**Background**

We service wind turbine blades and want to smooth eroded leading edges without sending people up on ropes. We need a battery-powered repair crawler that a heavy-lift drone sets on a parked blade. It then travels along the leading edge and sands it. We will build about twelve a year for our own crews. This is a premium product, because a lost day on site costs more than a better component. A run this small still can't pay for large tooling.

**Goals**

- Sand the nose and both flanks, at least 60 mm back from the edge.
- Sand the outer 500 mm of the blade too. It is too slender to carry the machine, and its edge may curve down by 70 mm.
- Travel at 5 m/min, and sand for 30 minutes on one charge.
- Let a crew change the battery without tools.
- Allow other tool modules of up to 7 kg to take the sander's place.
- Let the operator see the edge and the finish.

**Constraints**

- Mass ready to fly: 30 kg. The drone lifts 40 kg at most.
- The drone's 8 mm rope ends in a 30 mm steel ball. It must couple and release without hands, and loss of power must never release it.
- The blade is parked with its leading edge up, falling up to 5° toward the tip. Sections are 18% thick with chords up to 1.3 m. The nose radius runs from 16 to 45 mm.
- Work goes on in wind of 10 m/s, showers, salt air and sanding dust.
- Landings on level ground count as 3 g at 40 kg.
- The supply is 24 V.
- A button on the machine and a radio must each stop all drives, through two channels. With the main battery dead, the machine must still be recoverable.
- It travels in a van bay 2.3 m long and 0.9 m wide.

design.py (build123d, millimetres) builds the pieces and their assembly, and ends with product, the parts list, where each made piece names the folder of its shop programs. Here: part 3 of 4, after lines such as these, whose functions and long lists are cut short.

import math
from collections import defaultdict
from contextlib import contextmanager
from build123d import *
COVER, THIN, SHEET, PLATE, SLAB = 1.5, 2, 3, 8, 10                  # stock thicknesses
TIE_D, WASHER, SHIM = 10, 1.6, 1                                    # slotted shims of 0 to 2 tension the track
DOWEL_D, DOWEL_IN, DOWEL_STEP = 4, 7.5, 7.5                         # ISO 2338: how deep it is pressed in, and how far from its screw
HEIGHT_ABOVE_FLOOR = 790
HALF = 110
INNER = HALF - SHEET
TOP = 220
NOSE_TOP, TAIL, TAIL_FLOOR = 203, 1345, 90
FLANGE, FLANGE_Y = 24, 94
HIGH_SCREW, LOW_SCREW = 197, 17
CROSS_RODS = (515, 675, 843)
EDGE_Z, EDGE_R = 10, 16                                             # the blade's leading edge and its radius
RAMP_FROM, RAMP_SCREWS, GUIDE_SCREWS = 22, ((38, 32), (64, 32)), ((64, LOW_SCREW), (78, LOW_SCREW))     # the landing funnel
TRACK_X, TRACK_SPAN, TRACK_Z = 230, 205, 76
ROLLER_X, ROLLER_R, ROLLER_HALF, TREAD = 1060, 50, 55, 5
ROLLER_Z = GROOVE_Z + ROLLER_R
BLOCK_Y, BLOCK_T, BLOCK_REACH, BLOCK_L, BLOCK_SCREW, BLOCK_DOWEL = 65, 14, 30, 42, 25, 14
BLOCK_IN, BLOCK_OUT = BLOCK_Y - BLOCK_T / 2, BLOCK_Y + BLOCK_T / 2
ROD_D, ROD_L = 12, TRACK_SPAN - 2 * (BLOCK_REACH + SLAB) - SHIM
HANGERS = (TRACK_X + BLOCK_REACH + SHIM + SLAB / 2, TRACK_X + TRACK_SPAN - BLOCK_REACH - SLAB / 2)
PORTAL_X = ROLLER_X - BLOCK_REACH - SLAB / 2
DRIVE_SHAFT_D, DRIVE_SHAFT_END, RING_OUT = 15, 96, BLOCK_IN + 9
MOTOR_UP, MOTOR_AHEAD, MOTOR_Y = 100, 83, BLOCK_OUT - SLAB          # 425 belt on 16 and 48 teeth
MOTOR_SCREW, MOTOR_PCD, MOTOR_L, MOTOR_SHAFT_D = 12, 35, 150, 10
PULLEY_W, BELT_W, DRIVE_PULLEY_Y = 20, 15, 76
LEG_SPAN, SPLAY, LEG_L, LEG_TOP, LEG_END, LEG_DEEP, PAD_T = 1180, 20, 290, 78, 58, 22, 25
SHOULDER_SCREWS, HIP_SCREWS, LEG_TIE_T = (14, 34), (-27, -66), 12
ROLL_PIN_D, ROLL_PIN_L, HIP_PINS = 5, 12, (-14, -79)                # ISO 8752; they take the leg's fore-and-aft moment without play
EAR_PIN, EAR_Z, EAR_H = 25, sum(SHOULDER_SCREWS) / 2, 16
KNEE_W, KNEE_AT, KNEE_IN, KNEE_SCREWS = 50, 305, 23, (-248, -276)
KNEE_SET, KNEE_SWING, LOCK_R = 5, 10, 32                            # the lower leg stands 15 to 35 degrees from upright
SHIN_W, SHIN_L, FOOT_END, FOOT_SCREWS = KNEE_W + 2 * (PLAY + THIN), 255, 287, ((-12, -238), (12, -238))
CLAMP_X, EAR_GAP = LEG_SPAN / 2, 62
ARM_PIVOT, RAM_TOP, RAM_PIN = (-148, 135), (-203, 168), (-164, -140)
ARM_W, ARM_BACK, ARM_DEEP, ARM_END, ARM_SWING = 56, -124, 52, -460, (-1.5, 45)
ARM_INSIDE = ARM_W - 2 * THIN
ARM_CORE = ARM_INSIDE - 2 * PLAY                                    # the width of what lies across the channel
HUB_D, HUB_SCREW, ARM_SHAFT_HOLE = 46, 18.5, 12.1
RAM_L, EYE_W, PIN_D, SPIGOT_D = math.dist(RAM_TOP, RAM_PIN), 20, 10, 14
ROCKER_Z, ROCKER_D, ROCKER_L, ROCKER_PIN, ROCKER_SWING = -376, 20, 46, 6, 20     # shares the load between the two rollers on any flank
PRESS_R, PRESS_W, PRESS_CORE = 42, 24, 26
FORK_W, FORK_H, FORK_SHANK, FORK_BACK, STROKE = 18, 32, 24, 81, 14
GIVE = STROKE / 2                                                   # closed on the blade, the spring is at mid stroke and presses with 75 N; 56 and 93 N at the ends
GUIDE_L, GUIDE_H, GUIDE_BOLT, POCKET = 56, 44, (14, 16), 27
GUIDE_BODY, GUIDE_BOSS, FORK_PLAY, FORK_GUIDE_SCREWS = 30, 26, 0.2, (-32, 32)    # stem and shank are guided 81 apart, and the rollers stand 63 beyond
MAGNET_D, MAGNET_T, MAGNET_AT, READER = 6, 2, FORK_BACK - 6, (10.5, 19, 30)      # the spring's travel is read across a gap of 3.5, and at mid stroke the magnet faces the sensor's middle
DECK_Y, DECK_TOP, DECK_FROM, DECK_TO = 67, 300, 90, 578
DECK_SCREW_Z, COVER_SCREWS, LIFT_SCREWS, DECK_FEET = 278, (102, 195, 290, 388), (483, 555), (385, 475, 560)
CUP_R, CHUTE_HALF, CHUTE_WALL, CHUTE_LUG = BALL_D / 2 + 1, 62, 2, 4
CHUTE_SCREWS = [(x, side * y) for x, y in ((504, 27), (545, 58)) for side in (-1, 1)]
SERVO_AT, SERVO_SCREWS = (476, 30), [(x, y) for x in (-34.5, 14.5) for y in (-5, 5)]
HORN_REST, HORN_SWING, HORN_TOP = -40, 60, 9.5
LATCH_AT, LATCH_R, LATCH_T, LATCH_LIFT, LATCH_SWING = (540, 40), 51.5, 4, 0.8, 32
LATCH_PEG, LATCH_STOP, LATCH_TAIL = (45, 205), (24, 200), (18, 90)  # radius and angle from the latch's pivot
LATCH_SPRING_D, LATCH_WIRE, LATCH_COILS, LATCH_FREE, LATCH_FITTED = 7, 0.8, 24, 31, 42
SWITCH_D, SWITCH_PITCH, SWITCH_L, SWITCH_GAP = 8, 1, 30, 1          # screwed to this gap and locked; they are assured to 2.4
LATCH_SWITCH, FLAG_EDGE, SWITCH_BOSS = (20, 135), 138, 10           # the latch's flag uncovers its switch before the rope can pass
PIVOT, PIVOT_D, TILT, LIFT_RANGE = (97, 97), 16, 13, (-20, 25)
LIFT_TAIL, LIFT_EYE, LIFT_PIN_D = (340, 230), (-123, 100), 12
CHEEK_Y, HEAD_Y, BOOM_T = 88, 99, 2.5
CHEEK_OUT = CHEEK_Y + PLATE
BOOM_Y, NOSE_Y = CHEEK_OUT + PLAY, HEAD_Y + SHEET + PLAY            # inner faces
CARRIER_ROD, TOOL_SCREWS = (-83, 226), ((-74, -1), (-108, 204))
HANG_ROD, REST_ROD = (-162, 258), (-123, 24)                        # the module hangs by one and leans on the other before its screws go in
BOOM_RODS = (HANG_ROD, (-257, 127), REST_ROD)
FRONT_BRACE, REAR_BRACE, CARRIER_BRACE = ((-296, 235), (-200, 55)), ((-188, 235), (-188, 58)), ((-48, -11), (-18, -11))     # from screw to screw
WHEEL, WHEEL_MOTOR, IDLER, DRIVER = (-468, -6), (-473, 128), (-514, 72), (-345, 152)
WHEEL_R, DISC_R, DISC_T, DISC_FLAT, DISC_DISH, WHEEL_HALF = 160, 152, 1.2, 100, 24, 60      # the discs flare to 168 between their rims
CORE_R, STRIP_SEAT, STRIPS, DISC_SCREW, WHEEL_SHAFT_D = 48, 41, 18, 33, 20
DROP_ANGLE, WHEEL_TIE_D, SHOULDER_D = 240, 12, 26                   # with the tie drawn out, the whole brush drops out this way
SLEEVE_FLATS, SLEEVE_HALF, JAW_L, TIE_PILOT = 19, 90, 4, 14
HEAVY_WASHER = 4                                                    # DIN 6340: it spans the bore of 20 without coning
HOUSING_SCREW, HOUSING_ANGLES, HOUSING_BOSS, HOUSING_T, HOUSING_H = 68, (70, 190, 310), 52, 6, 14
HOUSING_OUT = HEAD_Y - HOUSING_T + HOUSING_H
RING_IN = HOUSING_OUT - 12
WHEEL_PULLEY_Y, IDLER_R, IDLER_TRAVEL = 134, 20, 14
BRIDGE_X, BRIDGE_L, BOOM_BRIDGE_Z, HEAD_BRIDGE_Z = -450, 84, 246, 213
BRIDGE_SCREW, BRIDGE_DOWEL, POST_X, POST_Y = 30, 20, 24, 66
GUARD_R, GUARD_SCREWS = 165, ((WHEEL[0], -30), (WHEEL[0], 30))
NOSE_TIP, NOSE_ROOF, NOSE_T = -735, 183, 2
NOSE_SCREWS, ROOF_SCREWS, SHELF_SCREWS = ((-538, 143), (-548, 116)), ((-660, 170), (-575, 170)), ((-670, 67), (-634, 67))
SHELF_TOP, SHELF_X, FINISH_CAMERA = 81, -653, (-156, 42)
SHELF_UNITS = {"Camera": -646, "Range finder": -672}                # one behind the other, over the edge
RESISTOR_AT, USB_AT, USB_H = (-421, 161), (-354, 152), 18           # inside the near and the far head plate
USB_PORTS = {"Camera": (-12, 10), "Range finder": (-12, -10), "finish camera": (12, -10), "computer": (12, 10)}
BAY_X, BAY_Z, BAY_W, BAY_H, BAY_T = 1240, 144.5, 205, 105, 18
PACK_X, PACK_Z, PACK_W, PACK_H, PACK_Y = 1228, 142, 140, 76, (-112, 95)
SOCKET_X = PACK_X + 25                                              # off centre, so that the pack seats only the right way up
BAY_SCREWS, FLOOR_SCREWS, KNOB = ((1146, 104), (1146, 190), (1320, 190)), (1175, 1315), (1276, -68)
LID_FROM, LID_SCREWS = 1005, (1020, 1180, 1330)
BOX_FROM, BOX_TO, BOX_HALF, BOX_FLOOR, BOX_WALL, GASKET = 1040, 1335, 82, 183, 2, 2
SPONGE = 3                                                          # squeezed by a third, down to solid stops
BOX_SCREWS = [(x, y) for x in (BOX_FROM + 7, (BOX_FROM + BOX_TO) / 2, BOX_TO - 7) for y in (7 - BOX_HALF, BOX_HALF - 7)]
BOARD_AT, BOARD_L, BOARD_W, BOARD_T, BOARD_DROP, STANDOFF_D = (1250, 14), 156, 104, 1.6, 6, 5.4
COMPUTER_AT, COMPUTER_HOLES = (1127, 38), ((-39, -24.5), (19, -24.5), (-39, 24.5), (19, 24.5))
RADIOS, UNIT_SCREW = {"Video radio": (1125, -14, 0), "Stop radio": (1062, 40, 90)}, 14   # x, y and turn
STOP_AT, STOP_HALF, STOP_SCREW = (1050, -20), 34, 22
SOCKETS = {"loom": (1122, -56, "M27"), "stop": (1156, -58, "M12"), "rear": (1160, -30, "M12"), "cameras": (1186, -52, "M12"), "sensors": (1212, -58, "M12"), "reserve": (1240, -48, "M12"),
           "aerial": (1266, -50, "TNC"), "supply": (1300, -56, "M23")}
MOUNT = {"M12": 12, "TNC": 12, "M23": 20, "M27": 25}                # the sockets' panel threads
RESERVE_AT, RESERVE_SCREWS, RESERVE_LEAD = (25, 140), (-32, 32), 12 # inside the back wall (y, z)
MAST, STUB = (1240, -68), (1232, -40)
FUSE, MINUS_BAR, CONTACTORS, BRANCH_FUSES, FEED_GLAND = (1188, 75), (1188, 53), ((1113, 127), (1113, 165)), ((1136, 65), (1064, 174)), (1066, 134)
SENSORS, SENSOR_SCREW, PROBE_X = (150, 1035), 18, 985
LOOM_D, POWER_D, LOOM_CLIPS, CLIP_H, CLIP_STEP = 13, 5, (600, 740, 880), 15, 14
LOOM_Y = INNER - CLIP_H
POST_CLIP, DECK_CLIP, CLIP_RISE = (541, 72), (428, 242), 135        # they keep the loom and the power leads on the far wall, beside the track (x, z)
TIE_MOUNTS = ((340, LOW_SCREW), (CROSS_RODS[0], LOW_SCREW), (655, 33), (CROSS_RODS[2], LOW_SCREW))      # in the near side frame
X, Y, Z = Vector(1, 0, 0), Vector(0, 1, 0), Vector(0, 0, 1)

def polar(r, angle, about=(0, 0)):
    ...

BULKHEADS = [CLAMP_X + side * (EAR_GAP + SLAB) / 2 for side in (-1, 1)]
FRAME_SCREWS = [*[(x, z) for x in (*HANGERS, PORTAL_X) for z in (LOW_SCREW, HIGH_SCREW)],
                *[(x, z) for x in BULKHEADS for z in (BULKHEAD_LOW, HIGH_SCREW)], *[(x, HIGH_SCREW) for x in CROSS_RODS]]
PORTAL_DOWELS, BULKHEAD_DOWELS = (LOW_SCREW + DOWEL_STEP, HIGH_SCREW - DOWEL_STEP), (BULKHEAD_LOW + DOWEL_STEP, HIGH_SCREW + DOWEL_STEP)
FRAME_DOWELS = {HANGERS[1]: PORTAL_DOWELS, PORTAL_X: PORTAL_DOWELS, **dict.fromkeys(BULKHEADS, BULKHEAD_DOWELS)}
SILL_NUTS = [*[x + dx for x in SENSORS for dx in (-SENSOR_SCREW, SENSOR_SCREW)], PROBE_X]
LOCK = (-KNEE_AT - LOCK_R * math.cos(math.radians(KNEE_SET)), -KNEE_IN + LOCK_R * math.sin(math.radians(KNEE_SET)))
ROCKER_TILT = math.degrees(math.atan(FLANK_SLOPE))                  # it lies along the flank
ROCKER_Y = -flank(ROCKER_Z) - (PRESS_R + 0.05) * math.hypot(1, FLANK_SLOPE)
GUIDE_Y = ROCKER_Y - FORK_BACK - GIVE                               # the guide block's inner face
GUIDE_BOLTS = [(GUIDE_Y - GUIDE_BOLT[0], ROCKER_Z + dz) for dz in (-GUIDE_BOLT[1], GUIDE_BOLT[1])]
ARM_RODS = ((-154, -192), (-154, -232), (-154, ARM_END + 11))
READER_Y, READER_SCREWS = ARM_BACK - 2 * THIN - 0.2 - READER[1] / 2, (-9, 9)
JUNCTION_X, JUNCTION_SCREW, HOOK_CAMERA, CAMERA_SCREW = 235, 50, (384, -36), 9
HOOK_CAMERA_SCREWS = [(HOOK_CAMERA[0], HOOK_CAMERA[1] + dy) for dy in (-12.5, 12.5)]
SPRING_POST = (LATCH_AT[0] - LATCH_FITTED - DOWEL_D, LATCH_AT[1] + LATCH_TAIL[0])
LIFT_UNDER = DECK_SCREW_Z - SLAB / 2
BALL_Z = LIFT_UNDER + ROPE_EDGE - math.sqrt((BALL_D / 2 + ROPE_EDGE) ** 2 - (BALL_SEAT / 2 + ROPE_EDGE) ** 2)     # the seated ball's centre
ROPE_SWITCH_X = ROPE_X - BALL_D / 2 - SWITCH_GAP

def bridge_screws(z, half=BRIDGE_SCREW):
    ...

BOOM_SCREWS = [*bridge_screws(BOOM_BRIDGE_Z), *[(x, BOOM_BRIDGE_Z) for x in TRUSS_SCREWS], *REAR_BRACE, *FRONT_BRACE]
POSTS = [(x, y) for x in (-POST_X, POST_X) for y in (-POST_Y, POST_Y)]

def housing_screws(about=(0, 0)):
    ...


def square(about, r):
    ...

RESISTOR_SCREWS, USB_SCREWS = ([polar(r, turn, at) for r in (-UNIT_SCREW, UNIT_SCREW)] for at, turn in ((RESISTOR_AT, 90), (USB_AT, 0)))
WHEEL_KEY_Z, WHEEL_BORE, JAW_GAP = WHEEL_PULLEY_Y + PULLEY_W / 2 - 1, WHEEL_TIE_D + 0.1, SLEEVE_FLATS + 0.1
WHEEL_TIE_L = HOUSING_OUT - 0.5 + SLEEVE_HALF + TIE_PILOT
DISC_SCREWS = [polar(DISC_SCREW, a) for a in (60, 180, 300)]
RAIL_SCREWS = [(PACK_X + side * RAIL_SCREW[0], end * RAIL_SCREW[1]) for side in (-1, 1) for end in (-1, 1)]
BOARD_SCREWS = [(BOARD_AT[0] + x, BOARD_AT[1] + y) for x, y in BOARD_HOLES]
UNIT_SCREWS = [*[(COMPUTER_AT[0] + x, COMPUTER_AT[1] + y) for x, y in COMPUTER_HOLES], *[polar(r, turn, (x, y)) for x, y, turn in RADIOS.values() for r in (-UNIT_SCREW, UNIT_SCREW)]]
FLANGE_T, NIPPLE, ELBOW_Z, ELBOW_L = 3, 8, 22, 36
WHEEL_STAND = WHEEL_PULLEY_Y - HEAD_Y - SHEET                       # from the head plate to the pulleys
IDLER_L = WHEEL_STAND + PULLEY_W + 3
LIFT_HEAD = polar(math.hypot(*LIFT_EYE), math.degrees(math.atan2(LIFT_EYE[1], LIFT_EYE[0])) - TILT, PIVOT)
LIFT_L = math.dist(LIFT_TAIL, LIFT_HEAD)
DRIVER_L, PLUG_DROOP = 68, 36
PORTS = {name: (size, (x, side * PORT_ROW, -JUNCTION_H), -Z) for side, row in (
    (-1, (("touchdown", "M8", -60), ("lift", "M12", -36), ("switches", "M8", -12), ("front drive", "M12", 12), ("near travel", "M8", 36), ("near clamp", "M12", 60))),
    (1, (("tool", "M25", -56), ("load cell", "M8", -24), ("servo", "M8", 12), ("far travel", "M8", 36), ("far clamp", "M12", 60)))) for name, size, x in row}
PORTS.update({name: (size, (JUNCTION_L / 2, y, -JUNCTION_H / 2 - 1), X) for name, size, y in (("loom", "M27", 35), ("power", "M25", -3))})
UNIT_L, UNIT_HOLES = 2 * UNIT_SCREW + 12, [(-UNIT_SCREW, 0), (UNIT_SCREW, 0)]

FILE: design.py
# ---------------------------------------------------------------- placing, in the order of assembly
PLACES, BODIES, JOINS, ORDER = defaultdict(list), defaultdict(list, blade=[], chassis=[]), [], []
JOINTS, STOPS, LOOPS, COUPLES, FOLLOWERS, SPRINGS, DRIVES, CABLES = [], [], [], [], [], [], [], []
BENCH = [ORDER]
ROOT = Pos(0, 0, HEIGHT_ABOVE_FLOOR)
TOOL = ROOT * Pos(PIVOT[0], 0, PIVOT[1]) * Rot(0, TILT, 0)
JUNCTION = ROOT * Pos(JUNCTION_X, 0, DECK_TOP - COVER)
SIDES = {-1: "near", 1: "far"}


def on(frame, point, z=Z, x=None):
    return frame * Plane(point, x_dir=x, z_dir=z).location


def side_view(frame, y):
    """For pieces drawn in x and height, with their thickness toward the near side."""
    return on(frame, (0, y, 0), -Y, X)


def spot(frame, point=(0, 0, 0)):
    return [round(v, 4) for v in (frame * Pos(*point)).position]


def way(frame, direction=Z):
    return [round(v, 6) for v in (frame * Pos(Vector(direction))).position - frame.position]


def copy(piece, place, body="chassis"):
    PLACES[piece].append(place)
    BODIES[body].append(name := f"{piece}-{len(PLACES[piece])}")
    return name


def step(names, direction, travel):
    """Without a travel, the direction is a list of moves."""
    way_in = {"from": direction, "travel": travel} if travel else {"path": direction}
    BENCH[-1].append({"put": names, **(way_in if BENCH[-1] else {})})


def put(piece, place, body="chassis", come=None, travel=60):
    """One copy; it comes along its own z unless told otherwise."""
    name = copy(piece, place, body)
    step([name], come or way(place), travel)
    return name


def fasten(piece, frame, points, out, body="chassis", travel=30):
    """Like parts that go in together from the direction `out`."""
    names = [copy(piece, on(frame, p, out), body) for p in points]
    step(names, way(frame, out), travel)
    return names


def unit(parts, come, travel=100):
    """The parts of one bought unit, as (piece, place, body)."""
    names = [copy(*part) for part in parts]
    step(names, come, travel)
    return names


def press(a, b):
    JOINS.append([a, b, "press"])


def clinch(size, sheet, frame, points, out, body="chassis"):
    for name in fasten(f"Clinch nut M{size}", frame, points, out, body, 10):
        press(name, sheet)


def dowels(length, into, frame, points, out, body="chassis"):
    """points."""
    for name in fasten(f"Dowel 4x{length}", frame, [Vector(p) - out * DOWEL_IN for p in points], out, body, 20):
        press(name, into)


def frame_dowels(member, x):
    for side in SIDES:
        dowels(10, member, ROOT, [(x, side * INNER, z) for z in FRAME_DOWELS.get(x, PORTAL_DOWELS[:1])], Y * side)


def roll_pins(through, frame, points, out):
    """Driven in flush, once the screws are in."""
    for name in fasten("Roll pin", frame, points, out, travel=20):
        for piece in through:
            press(name, piece)


def bearing(size, place, inner_body, outer_body, come):
    return unit([(f"Bearing {size} inner", place, inner_body), (f"Bearing {size} outer", place, outer_body)], come, 30)


def wind(piece, place, body="chassis"):
    """The track is closed by its pin. An endless belt is hung slack on its small pulley before the large one slides in, and is then tensioned."""
    BENCH[-1].append({"put": [name := copy(piece, place, body)], "in_place": "wound"})
    return name


@contextmanager
def group(name, come=None, travel=150):
    """Built aside, then brought in as one."""
    BENCH.append([])
    yield
    ORDER.append({"group": name, "steps": BENCH.pop()})
    step(["@" + name], come, travel)


def joint(name, kind, base, moves, place, axis=Z, **words):
    JOINTS.append({"name": name, "type": kind, "on": base, "moves": moves, "at": spot(place), "axis": way(place, axis), **words})


def drive(name, by, rated, peak, speed, **words):
    DRIVES.append({"joint": name, "by": by, "rated": rated, "peak": peak, "speed": speed, **words})


def fit_power_unit(piece, at, come):
    put(piece, side_view(ROOT, INNER) * Pos(*at), come=way(ROOT, come), travel=100)
    fasten("Button screw M3x8", ROOT, [(at[0] + dx, HALF, at[1]) for dx, _ in UNIT_HOLES], Y)


def clip_frame(at, y, rise):
    """On the inside of a far wall; the cables run through the clip at the angle `rise`."""
    return side_view(ROOT, y) * Pos(*at) * Rot(0, 0, rise + 180)


def fit_clip(at, y, rise):
    put("Loom clip", clip_frame(at, y, rise))
    fasten("Button screw M4x8", ROOT, [(at[0], y + SHEET, at[1])], Y)

def fit_side_frame(side):
    with group(f"{SIDES[side]} side", way(ROOT, Y * side), 200):
        frame = put(f"Side frame {SIDES[side]}", side_view(ROOT, side * INNER))
        clinch(5, frame, ROOT, [(x, side * FLANGE_Y, TOP - SHEET) for x in DECK_FEET + LID_SCREWS], -Z)
        if side < 0:
            clinch(4, frame, ROOT, [(x, -FLANGE_Y, SHEET) for x in SILL_NUTS], Z)
            step([copy("Tie mount", on(ROOT, (x, -INNER, z), Y, X)) for x, z in TIE_MOUNTS], way(ROOT, Y), 30)
            fasten("Button screw M4x10", ROOT, [(x, -HALF, z) for x, z in TIE_MOUNTS], -Y)
        bay = put("Battery frame", side_view(ROOT, side * (INNER - BAY_T / 2)), come=way(ROOT, -Y * side))
        for insert in fasten("Insert M4", ROOT, [(x, side * (INNER - BAY_T / 2), TAIL_FLOOR + THIN) for x in FLOOR_SCREWS], -Z):
            press(insert, bay)
        fasten("Tapping screw 4.2x13", ROOT, [(x, side * HALF, z) for x, z in BAY_SCREWS], Y * side)
        if side > 0:
            put("Battery socket", on(ROOT, (SOCKET_X, INNER, PACK_Z), Y, X), come=way(ROOT, -Y))
            fasten("Button screw M4x10", ROOT, [(SOCKET_X + dx, HALF, PACK_Z) for dx in (-22, 22)], Y)
            for x in LOOM_CLIPS:
                put("Loom clip", ROOT * Pos(x, LOOM_Y, SHEET))
            fasten("Button screw M4x8", ROOT, [(x, LOOM_Y, 0) for x in LOOM_CLIPS], -Z)
            fit_clip(POST_CLIP, INNER, 90)
            put("Gland M16", side_view(ROOT, HALF) * Pos(*FEED_GLAND) * Rot(180, 0, 0))
            put("Gland nut M16", side_view(ROOT, INNER) * Pos(*FEED_GLAND))
            for piece, spots in (("Contactor", CONTACTORS), ("Branch fuse", BRANCH_FUSES)):
                for at in spots:
                    fit_power_unit(piece, at, -Y)


def end_screw(size, place, body, shaft):
    """Washer and screw on a shaft's end, set with threadlocker."""
    screw, washer, thick = {6: ("Button screw M6x12", "Wide washer M6", WASHER), 8: ("Black screw M8x20", "Heavy washer M8", HEAVY_WASHER)}[size]
    put(washer, place, body)
    JOINS.append([put(screw, place * Pos(0, 0, thick), body), shaft, "glue"])


def fit_axle(name, x, z, toward, wheel):
    """A shaft with its sprocket or roller between two bearing blocks; `toward` points to the hanger."""
    axis, driven = on(ROOT, (x, 0, z), Y, X), toward < 0
    joint(name, "hinge", "chassis", name, axis)
    with group(f"{name} axle", way(ROOT, -X * toward)):
        shaft = put("Drive shaft" if driven else "Idler shaft", axis, name)
        put("Key 5x5x40", axis * Pos(DRIVE_SHAFT_D / 2 - 3, 0, 0), name, way(axis, X), 20)
        if wheel == "Sprocket":
            runner = put(wheel, axis, name, way(ROOT, -Y), 150)
        for side in (-1, 1):
            outward = way(ROOT, Y * side)
            if wheel != "Sprocket":
                with group(f"{SIDES[side]} roller half", outward):
                    half = on(ROOT, (x, 0, z), Y * side, X)
                    core = put("Roller core", half, name)
                    runner = put("Roller tread", half, name, way(half, -Z))
                    JOINS.append([runner, core, "glue"])
            put("Hub spacer", on(ROOT, (x, side * ROLLER_HALF, z), Y * side), name)
            press(bearing(6002, on(ROOT, (x, side * BLOCK_IN, z), Y * side), name, "chassis", outward)[0], shaft)
            with group(f"{name} {SIDES[side]} block", outward):
                place = on(ROOT, (x, side * BLOCK_OUT, z), -Y * side, -X * toward)
                block = put("Bearing block", place)
                dowels(16, block, place, [(-BLOCK_REACH, y, BLOCK_T / 2) for y in (-BLOCK_DOWEL, BLOCK_DOWEL)], -X)
        for side in (-1,) if driven else (-1, 1):
            end_screw(6, on(axis, (0, 0, side * RING_OUT), Z * side), name, shaft)
    return axis, runner, shaft


def block_screws(piece, x, z, out):
    fasten(piece, ROOT, [(x + out * (BLOCK_L - BLOCK_REACH), side * BLOCK_Y, z + dz) for side in (-1, 1) for dz in (-BLOCK_SCREW, BLOCK_SCREW)], X * out, travel=90)


def fit_motor_pulley(place, body):
    put("Key 3x3x14", place * Pos(MOTOR_SHAFT_D / 2 - 1.8, 0, PULLEY_W / 2), body, way(place, X), 20)
    small = put("Motor pulley", place, body)
    JOINS.append([put("Set screw M4x5", on(place, (0, MOTOR_SHAFT_D / 2 + 4.5, PULLEY_W / 2), Y), body, travel=20), small, "glue"])
    return small


def fit_gearmotor(name, axis, shaft, x, z):
    rotor, face = f"{name} motor", on(ROOT, (x - MOTOR_AHEAD, MOTOR_Y, z + MOTOR_UP), Y, X)
    bolts = [(MOTOR_Y + SLAB / 2, z + MOTOR_UP + dz) for dz in (-MOTOR_SCREW, MOTOR_SCREW)]
    with group(rotor, way(ROOT, Z)):
        put("Motor bracket", face)
        motor = unit([("Gearmotor case", face, "chassis"), ("Gearmotor shaft", face, rotor)], way(ROOT, -Y))
        fasten("Button screw M4x16", face, [(*p, SLAB) for p in square((0, 0), MOTOR_PCD / 2)], Z)
        small = fit_motor_pulley(face * Pos(0, 0, DRIVE_PULLEY_Y - MOTOR_Y), rotor)
    fasten("Button screw M5x20", ROOT, [(x - BLOCK_REACH, *p) for p in bolts], X)
    put("Pulley spacer", axis * Pos(0, 0, RING_OUT), name)
    put("Key 5x5x14", axis * Pos(DRIVE_SHAFT_D / 2 - 3, 0, DRIVE_PULLEY_Y + PULLEY_W / 2 - 1), name, way(axis, X), 20)
    belt = wind("Drive belt", on(ROOT, (x, DRIVE_PULLEY_Y + PULLEY_W / 2, z), -Y, X))
    large = put("Drive pulley", axis * Pos(0, 0, DRIVE_PULLEY_Y), name)
    end_screw(6, axis * Pos(0, 0, DRIVE_SHAFT_END), name, shaft)
    joint(rotor, "hinge", "chassis", rotor, face)
    COUPLES.append({"follows": rotor, "drive": name, "between": [small, large], "belt": belt})
    drive(name, motor, 6, 18, 120, brake=True)


def fit_guide(piece, x, out, screws):
    """A pair of the landing funnel's plates, on the face at x."""
    for side in SIDES:
        put(piece, on(ROOT, (x + out * PLATE / 2, 0, 0), X * side, Y * side), come=[way(ROOT, -Y * side * 12), way(ROOT, X * out * 80)], travel=None)
        fasten("Button screw M4x16", ROOT, [(x + out * PLATE, side * y, z) for y, z in screws], X * out)


def fit_track_hanger(x, inward):
    with group(f"{'front' if inward > 0 else 'rear'} track hanger", way(ROOT, -X)):
        frame_dowels(put("Track hanger", on(ROOT, (x, 0, 0), X, Y)), x)
        fit_guide("Track guide", x + inward * SLAB / 2, inward, GUIDE_SCREWS)


def fit_track():
    rear, middle = TRACK_X + TRACK_SPAN, sum(HANGERS) / 2
    rods = [(side * BLOCK_Y, TRACK_Z + dz) for side in (-1, 1) for dz in (-BLOCK_SCREW, BLOCK_SCREW)]
    with group("track unit", way(ROOT, -Y), 300):
        fit_track_hanger(HANGERS[1], -1)
        axis, driver, shaft = fit_axle("front drive", rear, TRACK_Z, -1, "Sprocket")
        fasten("Track rod", ROOT, [(middle, *p) for p in rods], -X)
        block_screws("Cap screw M5x65", rear, TRACK_Z, 1)
        with group("slide shoe", way(ROOT, -X)):
            shoe = put("Slide shoe", on(ROOT, (middle, 0, TRACK_Z), -Y, X))
            for side in (-1, 1):
                out = on(ROOT, (middle, side * BLOCK_Y, TRACK_Z), Y * side, X)
                press(put("Insert M6", out * Pos(0, 0, 1 - ROD_D / 2)), shoe)
                put("Track cheek", out)
                put("Wide washer M6", out * Pos(0, 0, ROD_D / 2 - 1))
                put("Button screw M6x20", out * Pos(0, 0, ROD_D / 2 + 0.6))
        fit_track_hanger(HANGERS[0], 1)
        _, idler, _ = fit_axle("front idler", TRACK_X, TRACK_Z, 1, "Sprocket")
        for side in SIDES:
            put("Shim", on(ROOT, (TRACK_X + BLOCK_REACH + SHIM / 2, side * BLOCK_Y, TRACK_Z), X * side, Y * side), come=way(ROOT, Y * side))
        block_screws("Cap screw M5x65", TRACK_X, TRACK_Z, -1)
        belt = wind("Track belt", on(ROOT, (TRACK_X, 0, TRACK_Z), -Y, X))
        fit_gearmotor("front drive", axis, shaft, rear, TRACK_Z)
    COUPLES.append({"follows": "front idler", "drive": "front drive", "between": [idler, driver], "belt": belt})


def fit_roller():
    with group("roller unit", way(ROOT, -Y), 300):
        frame_dowels(put("Roller hanger", on(ROOT, (PORTAL_X, 0, 0), X, Y)), PORTAL_X)
        axis, _, shaft = fit_axle("rear drive", ROLLER_X, ROLLER_Z, -1, "Roller")
        block_screws("Cap screw M5x50", ROLLER_X, ROLLER_Z, 1)
        fit_gearmotor("rear drive", axis, shaft, ROLLER_X, ROLLER_Z)


def fit_lift():
    """Spacer, actuator and spacer are strung on the lift pin, which stands in the far cheek."""
    line, near = on(ROOT, (LIFT_TAIL[0], 0, LIFT_TAIL[1]), (LIFT_HEAD[0] - LIFT_TAIL[0], 0, LIFT_HEAD[1] - LIFT_TAIL[1]), Y), way(ROOT, -Y)
    put("Lift pin", on(TOOL, (LIFT_EYE[0], 0, LIFT_EYE[1]), -Y), "boom")
    spacer = lambda side: put("Lift spacer", on(TOOL, (LIFT_EYE[0], side * (EYE_W / 2 + 0.2), LIFT_EYE[1]), Y * side), "boom", near, 200)
    spacer(1)
    with group("lift actuator", near, 200):
        motor, _, rod_end = unit([("Lift actuator motor", line, "lift case"), ("Lift actuator tube", line, "lift case"), ("Lift actuator rod", line, "lift rod")], None)
        put("Lift spring link", line, "lift case", way(line, -Z))
        put("Tail pin", on(line, (0, 0, 0), X), travel=150)
        for side in (-1, 1):
            put("Tail spacer", on(line, (side * (EYE_W / 2 + 0.2), 0, 0), X * side), travel=100)
    spacer(-1)
    joint("lift swivel", "hinge", "chassis", "lift case", line, X, range=[-15, 6])
    joint("lift stroke", "slide", "lift case", "lift rod", line, range=[-31, 69])
    LOOPS.append({"between": ["lift rod", "boom"], "at": spot(line, (0, 0, LIFT_L)), "axis": way(ROOT, Y)})
    drive("tool lift", [motor, rod_end], 40, 48, 10, brake=True)    # the brake is the self-locking screw


def fit_brace(piece, ends):
    (x0, z0), (x1, z1) = ends
    put(piece, on(TOOL, ((x0 + x1) / 2, 0, (z0 + z1) / 2), (z0 - z1, 0, x1 - x0), (x1 - x0, 0, z1 - z0)), "boom", way(TOOL, -Y))


def fit_carrier():
    joint("tool lift", "hinge", "chassis", "boom", TOOL, Y, range=[a - TILT for a in LIFT_RANGE], holds_by=["Lift actuator tube-1", "Lift actuator rod-1"])
    with group("carrier", way(ROOT, -Y), 300):
        for side in (1, -1):
            cheek = put("Carrier cheek", side_view(TOOL, CHEEK_OUT if side > 0 else -CHEEK_Y), "boom", way(TOOL, Y * side))
            press(put("Pivot bush", on(TOOL, (0, side * CHEEK_OUT, 0), Y * side), "boom"), cheek)
            if side > 0:
                fasten("Carrier rod", TOOL, [(CARRIER_ROD[0], 0, CARRIER_ROD[1])], -Y, "boom")
                fit_brace("Carrier brace", CARRIER_BRACE)
                fit_lift()
            for piece, spots in (("Button screw M5x20", [CARRIER_ROD]), ("Button screw M4x16", CARRIER_BRACE)):
                fasten(piece, TOOL, [(x, side * CHEEK_OUT, z) for x, z in spots], Y * side, "boom")
            screw, = fasten("Set screw M4x10", TOOL, [(LIFT_EYE[0] - (LIFT_PIN_D - 0.03) / 2 - 10, side * (CHEEK_Y + PLATE / 2), LIFT_EYE[1])], -X, "boom")
            JOINS.append([screw, cheek, "glue"])
        put("Pivot shaft", on(TOOL, (0, 0, 0), Y), travel=250)
        for side in (-1, 1):
            put("Pivot spacer", on(TOOL, (0, side * (CHEEK_OUT + 1.2), 0), Y * side))


def fit_chassis():
    fit_side_frame(1)
    fit_track()
    fit_roller()
    fit_carrier()
    for name, x in zip(("front", "rear"), BULKHEADS):
        with group(f"{name} bulkhead", way(ROOT, -Y), 300):
            frame_dowels(put("Clamp bulkhead", on(ROOT, (x, 0, 0), X, Y)), x)
    fasten("Cross rod", ROOT, [(x, 0, HIGH_SCREW) for x in CROSS_RODS], -Y, travel=300)
    for side in (1, -1):
        if side < 0:
            fit_side_frame(side)
        fasten("Button screw M5x12", ROOT, [(x, side * HALF, z) for x, z in FRAME_SCREWS], Y * side)
        put("Wide washer M8", on(ROOT, (PIVOT[0], side * HALF, PIVOT[1]), Y * side))
        put("Button screw M8x20", on(ROOT, (PIVOT[0], side * (HALF + 2), PIVOT[1]), Y * side))
    for x in SENSORS:
        put("Touchdown sensor", ROOT * Pos(x, -FLANGE_Y, 0), come=way(ROOT, -Z))
        fasten("Button screw M4x16", ROOT, [(x + dx, -FLANGE_Y, -10) for dx in (-SENSOR_SCREW, SENSOR_SCREW)], -Z, travel=50)
    put("Temperature probe", ROOT * Pos(PROBE_X, -FLANGE_Y, 0), come=way(ROOT, -Z))


def fit_electronics():
    """Built and wired on the upturned lid, all in reach; the tub goes on last."""
    lid, under = TOP + THIN, lambda x, y, turn=0: on(ROOT, (x, y, TOP), -Z, (*polar(1, turn), 0))
    with group("electronics", way(ROOT, Z)):
        sheet = put("Housing lid", ROOT * Pos(0, 0, TOP))
        for standoff in [put("Board standoff", on(ROOT, (*p, lid), -Z), come=way(ROOT, Z)) for p in BOARD_SCREWS]:
            press(standoff, sheet)
        put("Stop gasket", ROOT * Pos(*STOP_AT, lid))
        fasten("Stop spacer", ROOT, [(STOP_AT[0] + dx, STOP_AT[1], lid) for dx in (-STOP_SCREW, STOP_SCREW)], Z)
        unit([(f"Stop {part}", ROOT * Pos(*STOP_AT, lid + GASKET), "chassis") for part in ("base", "lid", "button")], way(ROOT, Z))
        fasten("Button screw M4x10", ROOT, [(STOP_AT[0] + dx, STOP_AT[1], TOP) for dx in (-STOP_SCREW, STOP_SCREW)], -Z)
        for x, y, size in SOCKETS.values():
            put(f"Socket {size}", ROOT * Pos(x, y, lid))
            put(f"Socket nut M{MOUNT[size]}", under(x, y))
        put("Video antenna", ROOT * Pos(*MAST, lid))
        put("Thin nut M6", under(*MAST))
        for piece, at in {"Computer": COMPUTER_AT, **RADIOS}.items():
            put(piece, under(*at))
        fasten("Sealing screw", ROOT, [(*p, lid) for p in UNIT_SCREWS], Z)
        put("Control board", under(*BOARD_AT) * Pos(0, 0, BOARD_DROP))
        fasten("Button screw M3x6", ROOT, [(*p, TOP - BOARD_DROP - BOARD_T) for p in BOARD_SCREWS], -Z)
        put("Box gasket", ROOT * Pos(0, 0, TOP - SPONGE), come=way(ROOT, -Z))
        put("Electronics box", ROOT, come=way(ROOT, -Z))
        fasten("Tapping screw 4.2x13", ROOT, [(*p, lid) for p in BOX_SCREWS], Z)
    fasten("Button screw M5x10", ROOT, [(x, side * FLANGE_Y, lid) for x in LID_SCREWS for side in (-1, 1)], Z)
    for name, (x, y, size) in SOCKETS.items():
        put(f"Angled plug {size}" if name == "loom" else f"Plug {size}", on(ROOT, (x, y, lid + FLANGE_T), Z, Y))


def fit_rear_housing():
    floor = TAIL_FLOOR + THIN
    with group("floor", way(ROOT, X), 250):
        sheet = put("Rear housing", ROOT * Pos(0, 0, TAIL_FLOOR))
        clinch(6, sheet, ROOT, [(*KNOB, floor)], Z)
        put("Stop antenna", on(ROOT, (*STUB, TAIL_FLOOR), -Z))
        put("Thin nut M6", ROOT * Pos(*STUB, floor))
        put("Reserve pack", on(ROOT, (TAIL - THIN, *RESERVE_AT), -X, Y))
        fasten("Button screw M4x8", ROOT, [(TAIL, RESERVE_AT[0] + dy, RESERVE_AT[1]) for dy in RESERVE_SCREWS], X)
        for turn in (0, 180):
            put("Battery rail", ROOT * Pos(PACK_X, 0, floor) * Rot(0, 0, turn))
        fasten("Tapping screw 4.2x9.5", ROOT, [(*p, TAIL_FLOOR) for p in RAIL_SCREWS], -Z)
    fasten("Button screw M4x8", ROOT, [(x, side * (INNER - BAY_T / 2), TAIL_FLOOR) for x in FLOOR_SCREWS for side in (-1, 1)], -Z)
    fit_power_unit("Main fuse", FUSE, -Z)
    fit_power_unit("Minus bar", MINUS_BAR, -Z)
    fit_electronics()


def fit_switch(face, seat):
    """Screwed in from behind; its nut locks on the wall that lies `seat` behind its face."""
    put("Hook switch", face, come=way(face, -Z))
    put("Switch nut", on(face, (0, 0, -seat), -Z))


def fit_hook():
    top, up = DECK_SCREW_Z + SLAB / 2, way(ROOT, Z)
    servo, pivot = ROOT * Pos(*SERVO_AT, top), ROOT * Pos(*LATCH_AT, top)
    with group("lifting unit", way(ROOT, -Y)):
        plate = put("Lifting plate", ROOT * Pos(0, 0, top - SLAB))
        stop = put("Dowel 4x10", pivot * Pos(*polar(*LATCH_STOP), LATCH_T - 10))
        press(stop, plate)
        press(put("Neck pin 4x20", ROOT * Pos(*SPRING_POST, top + LATCH_LIFT - 8)), plate)
        fit_switch(pivot * Pos(*polar(*LATCH_SWITCH), LATCH_LIFT - SWITCH_GAP), SLAB + LATCH_LIFT - SWITCH_GAP)
        put("Latch washer", pivot)
        with group("latch", up):
            latch = put("Hook latch", pivot * Pos(0, 0, LATCH_LIFT), "latch")
            peg, tail = fasten("Neck pin 4x12", pivot, [(*polar(*p), LATCH_LIFT) for p in (LATCH_PEG, LATCH_TAIL)], Z, "latch")
            JOINS.extend([pin, latch, "press"] for pin in (peg, tail))
        JOINS.append([put("Latch screw", pivot), plate, "glue"])
        line = on(ROOT, (SPRING_POST[0] + DOWEL_D / 2, SPRING_POST[1], top + 10), X)
        spring = put("Latch spring", line, come=up)
        motor = unit([("Hook servo case", servo, "chassis"), ("Hook servo shaft", servo * Rot(0, 0, HORN_REST), "hook")], way(ROOT, -Z))
        fasten("Button screw M3x10", servo, [(x, y, -SLAB - 2.5) for x, y in SERVO_SCREWS], -Z, travel=50)
        horn = put("Hook servo horn", servo * Rot(0, 0, HORN_REST), "hook")
        put("Button screw M3x10", servo * Pos(0, 0, HORN_TOP), "hook")
        with group("chute", way(ROOT, -Z)):
            put("Ball chute", ROOT)
            face = on(ROOT, (ROPE_SWITCH_X, 0, BALL_Z), X, Z)
            put("Switch nut", face * Pos(0, 0, SHEET - SWITCH_BOSS), come=up, travel=30)
            fit_switch(face, SWITCH_BOSS)
        fasten("Button screw M4x10", ROOT, [(*p, LIFT_UNDER - CHUTE_LUG) for p in CHUTE_SCREWS], -Z, travel=80)
    joint("hook", "hinge", "chassis", "hook", servo, range=[0, HORN_SWING])
    joint("latch", "hinge", "chassis", "latch", pivot, -Z, range=[0, LATCH_SWING])
    STOPS.extend({"joint": "latch", "at": end, "between": [latch, stop]} for end in (0, LATCH_SWING))
    SPRINGS.append({"copy": spring, "from": ["chassis", spot(line)], "to": ["latch", spot(line, (0, 0, LATCH_FITTED))]})
    FOLLOWERS.append({"joint": "latch", "between": [peg, horn], "toward": -1})
    drive("hook", motor, 3, 4, 180)


def fit_deck():
    with group("deck", way(ROOT, Z)):
        put("Deck rail far", side_view(ROOT, DECK_Y))
        fit_clip(DECK_CLIP, DECK_Y, CLIP_RISE)
        with group("deck cover", way(ROOT, -Y)):
            cover = put("Deck cover", ROOT * Pos(0, 0, DECK_TOP))
            for side in (-1, 1):
                clinch(5, cover, ROOT, [(x, side * (DECK_Y - COVER), DECK_SCREW_Z) for x in COVER_SCREWS], -Y * side)
            put("Junction box", JUNCTION, come=way(ROOT, -Z))
            fasten("Button screw M4x8", ROOT, [(JUNCTION_X + dx, 0, DECK_TOP) for dx in (-JUNCTION_SCREW, JUNCTION_SCREW)], Z)
            put("Camera", on(ROOT, (*HOOK_CAMERA, DECK_TOP - COVER - 24), Z, Y), come=way(ROOT, -Z))
            fasten("Button screw M3x8", ROOT, [(*p, DECK_TOP) for p in HOOK_CAMERA_SCREWS], Z)
            for size, at, out in PORTS.values():
                put(f"Plug {size}", on(JUNCTION, at, out), travel=12)
        fit_hook()
        put("Deck rail near", side_view(ROOT, -DECK_Y))
        for side in (-1, 1):
            fasten("Button screw M5x10", ROOT, [(x, side * (DECK_Y + SHEET), DECK_SCREW_Z) for x in COVER_SCREWS], Y * side)
            fasten("Button screw M5x12", ROOT, [(x, side * (DECK_Y + SHEET), DECK_SCREW_Z) for x in LIFT_SCREWS], Y * side)
    fasten("Button screw M5x10", ROOT, [(x, side * FLANGE_Y, TOP + SHEET) for x in DECK_FEET for side in (-1, 1)], Z)
    for side in (-1, 1):
        fasten("Button screw M6x16", ROOT, [(LIFT_TAIL[0], side * (DECK_Y + SHEET), LIFT_TAIL[1])], Y * side)


def fit_spacers(frame, at, spacer, grip, walls, body):
    for end, wall in zip((-1, 1), walls):
        path = [way(frame, -X * end * (SLAB + 1)), way(frame, -Y * 60)]
        JOINS.append([put(spacer, on(frame, (end * grip / 2, *at), -X * end), body, path, None), wall, "glue"])


def fit_pin(frame, at, pin, grip, body):
    put(pin, on(frame, (grip / 2, *at), X), body, travel=100)
    put("E-clip", on(frame, (-grip / 2 - 0.35, *at), -X, Y), body, way(frame, -Y), 30)


def clamp_frame(side):
    return ROOT * Pos(CLAMP_X, 0, 0) * Rot(0, 0, 90 + 90 * side)


def fit_rollers(frame, name, guide, spring):
    """Both rollers ride on one rocker, and the rocker on one sprung fork."""
    slider, tilter, pin = f"{name} spring", f"{name} rocker", frame * Pos(0, ROCKER_Y, ROCKER_Z)
    beam = pin * Rot(ROCKER_TILT, 0, 0)
    joint(slider, "slide", name, slider, on(frame, (0, GUIDE_Y, ROCKER_Z), -Y), range=[-GIVE, GIVE], after={name: 10})
    joint(tilter, "hinge", slider, tilter, pin, X, range=(ends := [end * ROCKER_SWING - ROCKER_TILT for end in (-1, 1)]), after={name: 10}, holds_by="load")
    with group(f"{name} fork", way(frame, Y)):
        fork = put("Roller fork", on(pin, (0, 0, 0), Z, -Y), slider)
        JOINS.append([put("Magnet", on(pin, (FORK_SHANK / 2 - MAGNET_T, -MAGNET_AT, 0), X), slider), fork, "glue"])
        rocker = put("Rocker", beam, tilter, way(frame, Y))
        press(put("Dowel 6x32", on(pin, (-FORK_H / 2, 0, 0), X), slider), fork)
        for end, level in ((1, "upper"), (-1, "lower")):
            roller, axle = f"{name} {level} roller", on(beam, (0, 0, end * (ROCKER_L + PRESS_CORE) / 2), Z * end)
            unit([("Clamp roller core", axle, tilter), ("Clamp roller", axle, roller)], way(axle))
            JOINS.append([put("Button screw M8x40", axle * Pos(0, 0, PRESS_CORE / 2), tilter), rocker, "glue"])
            joint(roller, "hinge", tilter, roller, axle)
    stem = put("Shoulder screw", on(frame, (0, GUIDE_Y - GUIDE_L - GIVE, ROCKER_Z), -Y), slider, travel=100)
    JOINS.append([stem, fork, "glue"])
    STOPS.extend([{"joint": slider, "at": -GIVE, "between": [stem, guide]}, {"joint": slider, "at": GIVE, "between": [fork, guide]}])
    STOPS.extend({"joint": tilter, "at": end, "between": [rocker, fork]} for end in ends)
    SPRINGS.append({"copy": spring, "from": [name, spot(frame, (0, GUIDE_Y - POCKET, ROCKER_Z))], "to": [slider, spot(frame, (0, GUIDE_Y + GIVE, ROCKER_Z))]})


def fit_clamp(side):
    frame, name = clamp_frame(side), f"{SIDES[side]} clamp"
    outward, pivot, ears = way(frame, -Y), on(frame, (0, *ARM_PIVOT), X, Z), EAR_GAP + 2 * SLAB
    joint(name, "hinge", "chassis", name, pivot, -Z, range=ARM_SWING)
    with group(f"{name} arm", outward):
        arm = put("Clamp arm", side_view(frame, ARM_BACK), name)
        fit_spacers(frame, RAM_PIN, "Rod spacer", ARM_W, [arm, arm], name)
        with group(f"{name} hub", outward):
            hub = put("Arm hub", pivot, name)
            put("Arm sleeve", pivot * Pos(0, 0, 8 - ARM_CORE / 2))
            for end in (-1, 1):
                press(bearing(6001, on(pivot, (0, 0, end * (ARM_CORE / 2 - 8)), Z * end), "chassis", name, way(pivot, Z * end))[1], hub)
        step([copy("Arm rod", on(frame, (0, *p), X), name) for p in ARM_RODS], outward, 60)
        put("Travel sensor", on(frame, (ARM_INSIDE / 2, READER_Y, ROCKER_Z), -X, Y), name, outward)
        fasten("Black screw M4x8", frame, [(ARM_W / 2, READER_Y, ROCKER_Z + dz) for dz in READER_SCREWS], X, name)
        put("Fork guide", on(frame, (0, ARM_BACK - THIN, ROCKER_Z), -Y, X), name, outward)
        fasten("Black screw M4x10", frame, [(0, ARM_BACK, ROCKER_Z + dz) for dz in FORK_GUIDE_SCREWS], Y, name)
        with group(f"{name} guide", outward):
            guide = put("Guide block", on(frame, (0, GUIDE_Y, ROCKER_Z), Y, X), name)
            spring = put("Clamp spring", on(frame, (0, GUIDE_Y - POCKET, ROCKER_Z), Y), name)
        for end in (-1, 1):
            fasten("Button screw M4x10", pivot, [(x, 0, end * ARM_W / 2) for x in (-HUB_SCREW, HUB_SCREW)], Z * end, name)
            fasten("Button screw M5x12", frame, [(end * ARM_W / 2, *p) for p in ARM_RODS], X * end, name)
            put("Arm shim", on(pivot, (0, 0, end * ARM_CORE / 2), Z * end))
        fasten("Cap screw M4x65", frame, [(ARM_W / 2, *p) for p in GUIDE_BOLTS], X, name, 90)
        fasten("Lock nut M4", frame, [(-ARM_W / 2, *p) for p in GUIDE_BOLTS], -X, name)
        fit_rollers(frame, name, guide, spring)
    with group(f"{name} shaft", way(pivot), 100):
        shaft = put("Arm shaft", pivot)
        end_screw(6, pivot * Pos(0, 0, ears / 2), "chassis", shaft)
    end_screw(6, on(pivot, (0, 0, -ears / 2), -Z), "chassis", shaft)
    fit_spacers(frame, RAM_TOP, "Top spacer", ears, ["Clamp bulkhead-1", "Clamp bulkhead-2"][::-side], "chassis")
    line = on(frame, (0, *RAM_TOP), (0, RAM_PIN[0] - RAM_TOP[0], RAM_PIN[1] - RAM_TOP[1]), X)
    motor, _, rod_end = unit([("Clamp actuator motor", line, f"{name} case"), ("Clamp actuator tube", line, f"{name} case"), ("Clamp actuator rod", line, f"{name} rod")], outward)
    fit_pin(frame, RAM_TOP, "Top pin", ears, "chassis")
    fit_pin(frame, RAM_PIN, "Rod pin", ARM_W, name)
    joint(f"{name} swivel", "hinge", "chassis", f"{name} case", line, -X, range=[-2, 45])
    joint(f"{name} stroke", "slide", f"{name} case", f"{name} rod", line, range=[-48, 2])
    LOOPS.append({"between": [f"{name} rod", name], "at": spot(frame, (0, *RAM_PIN)), "axis": way(frame, X)})
    drive(name, [motor, rod_end], 45, 50, 15, brake=True)           # the brake is the self-locking screw


def fit_leg(x, side):
    corner = ROOT * Pos(x, 0, 0) * Rot(0, 0, 90 + 90 * side)
    leg = on(corner, (0, -HALF, 0), (0, *polar(1, 180 - SPLAY)), X)
    shin = leg * Pos(0, -KNEE_AT, -KNEE_IN) * Rot(-KNEE_SET, 0, 0)
    hand, name = "right" if (x == 0) == (side < 0) else "left", f"{'rear' if x else 'front'} {SIDES[side]} knee"
    with group(f"{name} leg", way(corner, -Z), 100):
        upper = put(f"Upper leg {hand}", leg)
        shoulder = put("Shoulder", on(corner, (0, -HALF, 0), X, Y), come=way(leg, -Z))
        fasten("Black screw M6x16", leg, [(0, y, 0) for y in HIP_SCREWS], Z)
        roll_pins((upper, shoulder), leg, [(0, y, 0) for y in HIP_PINS], Z)
        with group(f"{name} bracket", way(leg, -Z)):
            bracket = put("Knee bracket", leg * Pos(0, 0, -SHEET))
            clinch(6, bracket, leg, [(0, y, -2 * SHEET) for y in KNEE_SCREWS], -Z)
        fasten("Black screw M6x12", leg, [(0, y, 0) for y in KNEE_SCREWS], Z)
        JOINS.append([put("Leg pad", leg * Pos(0, 0, -SHEET - PAD_T), come=way(leg, -Z)), upper, "glue"])
        with group(f"{name} lower leg", way(shin, -Y)):
            lower = put(f"Lower leg {hand}", shin, name)
            put("Foot", shin, name, way(shin, -Y))
            fasten("Tapping screw 4.2x13", shin, [(*p, KNEE_IN) for p in FOOT_SCREWS], Z, name)
        for at in ((-KNEE_AT, -KNEE_IN), LOCK):
            put("Knee sleeve", on(leg, (SHEET - KNEE_W / 2, *at), X), come=way(leg, -Z))
            for end in (-1, 1):
                put("Washer M8", on(leg, (end * SHIN_W / 2, *at), X * end))
            bolt = put("Black bolt M8x70", on(leg, (SHIN_W / 2 + WASHER, *at), X), travel=90)
            put("Lock nut M8", on(leg, (-SHIN_W / 2 - WASHER, *at), -X))
    fasten("Black screw M6x25", corner, [(0, -HALF, z) for z in SHOULDER_SCREWS], -Y)
    roll_pins((f"Side frame {SIDES[side]}-1", shoulder), corner, [(end * EAR_PIN, -HALF, EAR_Z) for end in (-1, 1)], -Y)
    joint(name, "hinge", "chassis", name, shin, -X, range=[-KNEE_SWING, KNEE_SWING], holds_by=[lower, bracket])
    STOPS.extend({"joint": name, "at": end, "between": [lower, bolt]} for end in (-KNEE_SWING, KNEE_SWING))

def fit_brush(axis):
    """Changed whole; its strips are renewed on the bench."""
    with group("brush", way(axis, Vector(polar(1, DROP_ANGLE))), 260):
        core = put("Brush core", axis, "wheel")
        JOINS.append([put("Brush sleeve", axis, "wheel", travel=180), core, "glue"])
        for end in (-1, 1):
            for insert in fasten("Insert M4", axis, [(x, y, end * WHEEL_HALF) for x, y in DISC_SCREWS], Z * end, "wheel"):
                press(insert, core)
        step([copy("Sanding strip", axis * Rot(0, 0, 360 * (k + 0.5) / STRIPS), "wheel") for k in range(STRIPS)], way(axis), 180)
        for end in (-1, 1):
            put("Wheel disc", on(axis, (0, 0, end * (WHEEL_HALF + DISC_T)), -Z * end, X), "wheel", way(axis, Z * end))
            fasten("Button screw M4x8", axis, [(x, y, end * (WHEEL_HALF + DISC_T)) for x, y in DISC_SCREWS], Z * end, "wheel")


def fit_spindle(axis):
    """The pulley goes on its key; then the tie slides through the brush, and the pulley's bolt draws it tight."""
    put("Wheel collar", axis * Pos(0, 0, HOUSING_OUT), "wheel")
    put("Key 6x6x14", axis * Pos(WHEEL_SHAFT_D / 2 - 3.5, 0, WHEEL_KEY_Z), "wheel", way(axis, X), 20)
    belt = wind("Wheel belt", side_view(TOOL, -WHEEL_PULLEY_Y - PULLEY_W / 2), "boom")
    large = put("Wheel pulley", axis * Pos(0, 0, WHEEL_PULLEY_Y), "wheel")
    with group("wheel tie", way(axis, -Z), 240):
        tie = put("Wheel tie", axis * Pos(0, 0, SLEEVE_HALF + TIE_PILOT - WHEEL_TIE_L / 2), "wheel")
        end_screw(8, on(axis, (0, 0, -HOUSING_OUT), -Z), "wheel", tie)
    put("Heavy washer M8", axis * Pos(0, 0, WHEEL_PULLEY_Y + PULLEY_W), "wheel")
    JOINS.append([put("Black bolt M8x70", axis * Pos(0, 0, WHEEL_PULLEY_Y + PULLEY_W + HEAVY_WASHER), "wheel", travel=90), tie, "glue"])
    return belt, large


def bridge_dowels(bridge_name, z, half):
    for side in SIDES:
        dowels(10, bridge_name, TOOL, [(x, side * half, z) for x, z in bridge_screws(z, BRIDGE_DOWEL)], Y * side, "boom")


def fit_head():
    axis = on(TOOL, (WHEEL[0], 0, WHEEL[1]), -Y, X)
    spindle = axis * Rot(0, 0, DROP_ANGLE)
    joint("wheel", "hinge", "boom", "wheel", axis)
    with group("head bridge", way(TOOL, Z)):
        bridge_dowels(put("Head bridge", TOOL * Pos(BRIDGE_X, 0, HEAD_BRIDGE_Z), "boom"), HEAD_BRIDGE_Z, HEAD_Y)
        put("Wheel guard", axis, "boom", way(TOOL, -Z))
        fasten("Tapping screw 4.2x19", TOOL, [(*p, HEAD_BRIDGE_Z + PLATE / 2) for p in GUARD_SCREWS], Z, "boom")
    outside = HEAD_Y + SHEET
    for side in (1, -1):
        outward, inward = way(TOOL, Y * side), way(TOOL, -Y * side)
        with group(f"{SIDES[side]} head plate", outward):
            plate = put(f"Head plate {SIDES[side]}", side_view(TOOL, outside if side > 0 else -HEAD_Y), "boom")
            clinch(5, plate, TOOL, [(x, side * HEAD_Y, z) for x, z in NOSE_SCREWS], -Y * side, "boom")
            turn = polar(1, 2 * HOUSING_ANGLES[0] if side > 0 else 0)
            housing = put("Wheel housing", on(TOOL, (WHEEL[0], side * (HEAD_Y - HOUSING_T), WHEEL[1]), Y * side, (turn[0], 0, turn[1])), "boom", inward)
            fasten("Button screw M5x10", TOOL, [(x, side * outside, z) for x, z in housing_screws(WHEEL)], Y * side, "boom")
            inner, outer = bearing(6004, on(TOOL, (WHEEL[0], side * RING_IN, WHEEL[1]), Y * side), "wheel", "boom", outward)
            press(outer, housing)
            if side > 0:
                press(put("Wheel journal", on(axis, (0, 0, -SLEEVE_HALF), -Z), "wheel", inward), inner)
                put("Tool hub", usb := side_view(TOOL, HEAD_Y) * Pos(*USB_AT), "boom")
                fasten("Button screw M3x8", TOOL, [(x, outside, z) for x, z in USB_SCREWS], Y, "boom")
                fasten("Plug M8", usb, [(*p, USB_H) for p in USB_PORTS.values()], Z, "boom", 12)
            else:
                press(put("Wheel shaft", spindle, "wheel", inward, 90), inner)
                put("Brake resistor", on(TOOL, (RESISTOR_AT[0], -HEAD_Y, RESISTOR_AT[1]), Y, Z), "boom")
                fasten("Button screw M3x8", TOOL, [(x, -outside, z) for x, z in RESISTOR_SCREWS], -Y, "boom")
                face = on(TOOL, (WHEEL_MOTOR[0], -outside, WHEEL_MOTOR[1]), -Y, X)
                motor = unit([("Wheel motor stator", face, "boom"), ("Wheel motor rotor", face, "wheel motor")], outward)
                fasten("Button screw M4x8", face, [(*p, -SHEET) for p in square((0, 0), 22)], -Z, "boom")
                small = fit_motor_pulley(face * Pos(0, 0, WHEEL_STAND), "wheel motor")
                can = on(TOOL, (DRIVER[0], -HEAD_Y, DRIVER[1]), Y, X)
                put("Wheel driver", can, "boom")
                fasten("Button screw M4x10", TOOL, [(DRIVER[0], -outside, DRIVER[1] + dz) for dz in (-15, 15)], -Y, "boom")
                put("Angled plug M25", can * Pos(0, 0, DRIVER_L) * Rot(0, 0, PLUG_DROOP), "boom")
                post = on(TOOL, (IDLER[0], -outside, IDLER[1]), -Y)
                _, idler = unit([("Idler core", post, "boom"), ("Idler roller", post * Pos(0, 0, WHEEL_STAND), "belt idler")], outward)
                put("Cap screw M8x70", post * Pos(0, 0, IDLER_L), "boom", travel=90)
                put("Washer M8", on(post, (0, 0, -SHEET), -Z), "boom")
                put("Lock nut M8", on(post, (0, 0, -SHEET - WASHER), -Z), "boom")
        fasten("Button screw M4x10", TOOL, [(x, side * outside, z) for x, z in bridge_screws(HEAD_BRIDGE_Z)], Y * side, "boom")
    fit_brush(axis)
    belt, large = fit_spindle(spindle)
    joint("wheel motor", "hinge", "boom", "wheel motor", face)
    joint("belt idler", "hinge", "boom", "belt idler", post)
    COUPLES.append({"follows": "wheel motor", "drive": "wheel", "between": [small, large], "belt": belt})
    COUPLES.append({"follows": "belt idler", "drive": "wheel", "between": [idler, large], "belt": belt, "crossed": True})
    drive("wheel", motor, 5, 8, 5400)                               # the peak is the driver's 40 A


def fit_nose():
    with group("nose", way(TOOL, -X), 250):
        put("Nose cheek", side_view(TOOL, NOSE_Y + NOSE_T), "boom")
        for piece, height, screws in (("Nose roof", NOSE_ROOF, ROOF_SCREWS), ("Camera shelf", SHELF_TOP, SHELF_SCREWS)):
            with group(piece.lower(), way(TOOL, -Y)):
                sheet = put(piece, TOOL * Pos(0, 0, height), "boom")
                for side in (-1, 1):
                    clinch(4, sheet, TOOL, [(x, side * (NOSE_Y - COVER), z) for x, z in screws], -Y * side, "boom")
                if piece == "Camera shelf":
                    for sensor, x in SHELF_UNITS.items():
                        put(sensor, on(TOOL, (x, 0, height - COVER), -Z, Y), "boom")
                        fasten("Button screw M3x8", TOOL, [(x, y, height) for y in (-CAMERA_SCREW, CAMERA_SCREW)], Z, "boom")
        put("Nose cheek", side_view(TOOL, -NOSE_Y), "boom")
        for side in (-1, 1):
            fasten("Button screw M4x8", TOOL, [(x, side * (NOSE_Y + NOSE_T), z) for x, z in SHELF_SCREWS], Y * side, "boom")
            fasten("Black screw M4x8", TOOL, [(x, side * (NOSE_Y + NOSE_T), z) for x, z in ROOF_SCREWS], Y * side, "boom")
    for side in (-1, 1):
        fasten("Button screw M5x10", TOOL, [(x, side * (NOSE_Y + NOSE_T), z) for x, z in NOSE_SCREWS], Y * side, "boom")


def fit_tool():
    outside = BOOM_Y + BOOM_T
    with group("sanding module", [way(TOOL, Z * 16), way(TOOL, -X * 300)], None):
        fit_head()
        fit_nose()
        fasten("Bridge post", TOOL, [(BRIDGE_X + x, y, HEAD_BRIDGE_Z + PLATE / 2) for x, y in POSTS], Z, "boom")
        with group("boom", way(TOOL, Z), 350):
            bridge_dowels(put("Boom bridge", TOOL * Pos(BRIDGE_X, 0, BOOM_BRIDGE_Z), "boom"), BOOM_BRIDGE_Z, BOOM_Y)
            for side in (1, -1):
                put("Boom plate", side_view(TOOL, outside if side > 0 else -BOOM_Y), "boom", way(TOOL, Y * side))
                if side > 0:
                    fasten("Boom rod", TOOL, [(x, 0, z) for x, z in BOOM_RODS], -Y, "boom", 100)
                    fit_brace("Front brace", FRONT_BRACE)
                    fit_brace("Rear brace", REAR_BRACE)
                for piece, spots in (("Black screw M4x10", BOOM_SCREWS[:-1]), ("Button screw M4x10", BOOM_SCREWS[-1:]), ("Button screw M5x12", BOOM_RODS[:-1]), ("Black screw M5x12", [REST_ROD])):
                    fasten(piece, TOOL, [(x, side * outside, z) for x, z in spots], Y * side, "boom")
            put("Camera", on(TOOL, (FINISH_CAMERA[0], 16 - BOOM_Y, FINISH_CAMERA[1] + 12), -Z, X), "boom", way(TOOL, -Z))
            fasten("Button screw M3x8", TOOL, [(FINISH_CAMERA[0] + dx, -outside, FINISH_CAMERA[1]) for dx in (-CAMERA_SCREW, CAMERA_SCREW)], -Y, "boom")
        fasten("Button screw M6x40", TOOL, [(BRIDGE_X + x, y, BOOM_BRIDGE_Z + PLATE / 2) for x, y in POSTS], Z, "boom", 60)
    for side in (-1, 1):
        fasten("Button screw M8x12", TOOL, [(x, side * outside, z) for x, z in TOOL_SCREWS], Y * side, "boom")


def fit_robot():
    joint("travel", "slide", "blade", "chassis", ROOT * Pos(ROLLER_X, 0, EDGE_Z), X, range=[0, 600], lifts_off=True)
    fit_chassis()
    fit_rear_housing()
    fit_deck()
    for x in (0, LEG_SPAN):
        put("Leg tie", on(ROOT, (x, 0, 0), X, Y), come=way(ROOT, -Z), travel=100)
    for side in SIDES:
        fit_clamp(side)
        for x in (0, LEG_SPAN):
            fit_leg(x, side)
    for x, out in ((0, -1), (LEG_SPAN, 1)):
        fit_guide("Landing ramp", x + out * LEG_TIE_T / 2, out, RAMP_SCREWS)
    fit_tool()
    put("Battery pack", ROOT * Pos(PACK_X, 0, PACK_Z), come=way(ROOT, -Y), travel=250)
    put("Battery knob", on(ROOT, (*KNOB, TAIL_FLOOR), -Z))
    put("Blade", ROOT, "blade", way(ROOT, X), 1900)
    for wire in (wire_box, wire_supply, wire_lid, wire_deck, wire_clamps, wire_tool, wire_cameras):
        wire()


# ---------------------------------------------------------------- cables
# Rails
#   24 V main: battery pack, socket, 40 A fuse, minus bar; leads of 6 mm2, good for 50 A. It carries 34 A in sanding, and 57 A for a second at most.
#   24 V logic: from the main fuse by a 10 A branch fuse and 1.5 mm2 to J1 and F1 (5 A). It feeds the converters (12 V 3 A, 5 V 3 A and 3.3 V) and the stop circuit.
#   24 V reserve: a pack of 12 Wh at J16 (F9, 4 A), charged from J1. A diode joins it to the logic rail, which it carries for half an hour when the main pack is flat or its fuse blown.
#     The controller holds it on only while the robot is on a blade or a rope.
#   24 V switched: from the main fuse through both contactors in series, by 6 mm2 to the junction box (60 A), and by a 15 A branch fuse and 1.5 mm2 to J13.
#     It feeds all seven drives, so the stop cuts them all. The gearmotors' brakes then set, the lead screws hold, and the latch's spring keeps it shut.
#     The wheel driver stops the brush, and its chopper puts the 50 J into the brake resistor at 32 V. Suppressors of 30 V guard the switched, actuator and logic rails.
#     Before the contactors close, the board charges this rail through 33 ohms. It measures the rail, and closes each contactor alone first, to find a welded one.
#   24 V actuators: from the switched rail by F4 (10 A) and a diode. When that rail is lost, the operator's recovery command feeds it from the logic rail instead (F10, 4 A),
#     so that the tool lifts, the clamps open and the hook lets go. This way leads through two 5 A relays in series on the board,
#     which tries each alone first, to find a welded one. Stop button and stop radio each open both, and the diode keeps wheel, track and roller dead.
#   The frame carries no current. The pack, pulled out, is the isolator.
# Loads
#   Wheel motor 25 A (40 A peak): the wheel driver, by three leads of 4 mm2 and a Hall cable; junction box and umbilical; CAN from J5.
#   Front and rear gearmotors 2.5 A, brakes and encoders: their own CAN drivers; the front one from the junction box, the rear one from J14 (F2, 4 A).
#   Clamp and lift actuators 1 A (3 A peak), potentiometers: bridges U6 to U8 at J2 to J4; loom, junction box, a cable each.
#   Hook servo 1.5 A: J15 (F5, 2 A). Load cell (4 to 20 mA) and the switches "rope seated" and "latch shut": J6. All by the loom.
#   Touchdown sensors (the front one by the loom) and probe: J9. The sensors' 12 V, 5 V and 3.3 V each have a resetting fuse, and each signal from outside a resistor and an ESD diode.
#   Travel sensors: CAN from J5 and 5 V from J6. The tool's two cameras and range finder: its USB hub. Hub and hook camera: a USB lead each, to the computer.
#   Computer: J10. Radios: J11, and video from the computer. Inertial unit: U9 on the board.
#   Stop (F3, 1 A): each contactor's coil (J8) is in series with one contact of the button (J7), one of the stop radio (J11) and a transistor.
#     Behind the same two contacts lies the coil of one recovery relay, with a transistor of its own.
# Plugs
#   Loom, M27, 24 of 26 poles: three actuators (6), their potentiometers (5), servo (3), CAN (3), 12 V, 5 V and their return (3), load cell, two hook switches, front touchdown.
#   Junction box feed (27.5 A, 42.5 A peak) and both ends of the umbilical (25 A, 40 A peak, and CAN): M25, 50 A a pole, behind the 40 A fuse.
#   Supply, M23: logic, switched and minus on the heavy poles, both coils on the light ones. Cameras: M12, four poles to each USB lead.
#   On the board no four-pole socket takes another's lead: stop button (J7) JST PH, computer (J10) JST XH, reserve (J16) JST VH, coils (J8) Micro-Fit 1 x 4, rear drive (J14) Micro-Fit 2 x 2.
# Jacketed cables have a core for each pole and signal. Motors and sensors come with theirs moulded in, and end in keyed plugs. Ties and the board's plugs aren't drawn
PLUGS = {"J1": (-56, 44), "J8": (-32, 45), "J5": (-10, 45), "J2": (12, 45), "J3": (32, 45), "J4": (52, 45), "J6": (-71, 22), "J11": (-71, 0), "J10": (-71, -22),
         "J7": (-52, -45), "J9": (-33, -45), "J16": (-13, -45), "J12": (28, -45), "J13": (44, -44), "J14": (60, -45), "J15": (71, 22)}     # on the board
LANE, WALL_LANE = 190, INNER - 5.5                                  # leads cross the box at this height, and pass the rear pulley at this y
RED, DARK, BLUE, GREY = "#b01820", "#202020", "#2040a0", "#8a8c90"


def run(body, frame, *points):
    """Corners of a cable's way on one body."""
    return [(body, Vector(spot(frame, p))) for p in points]
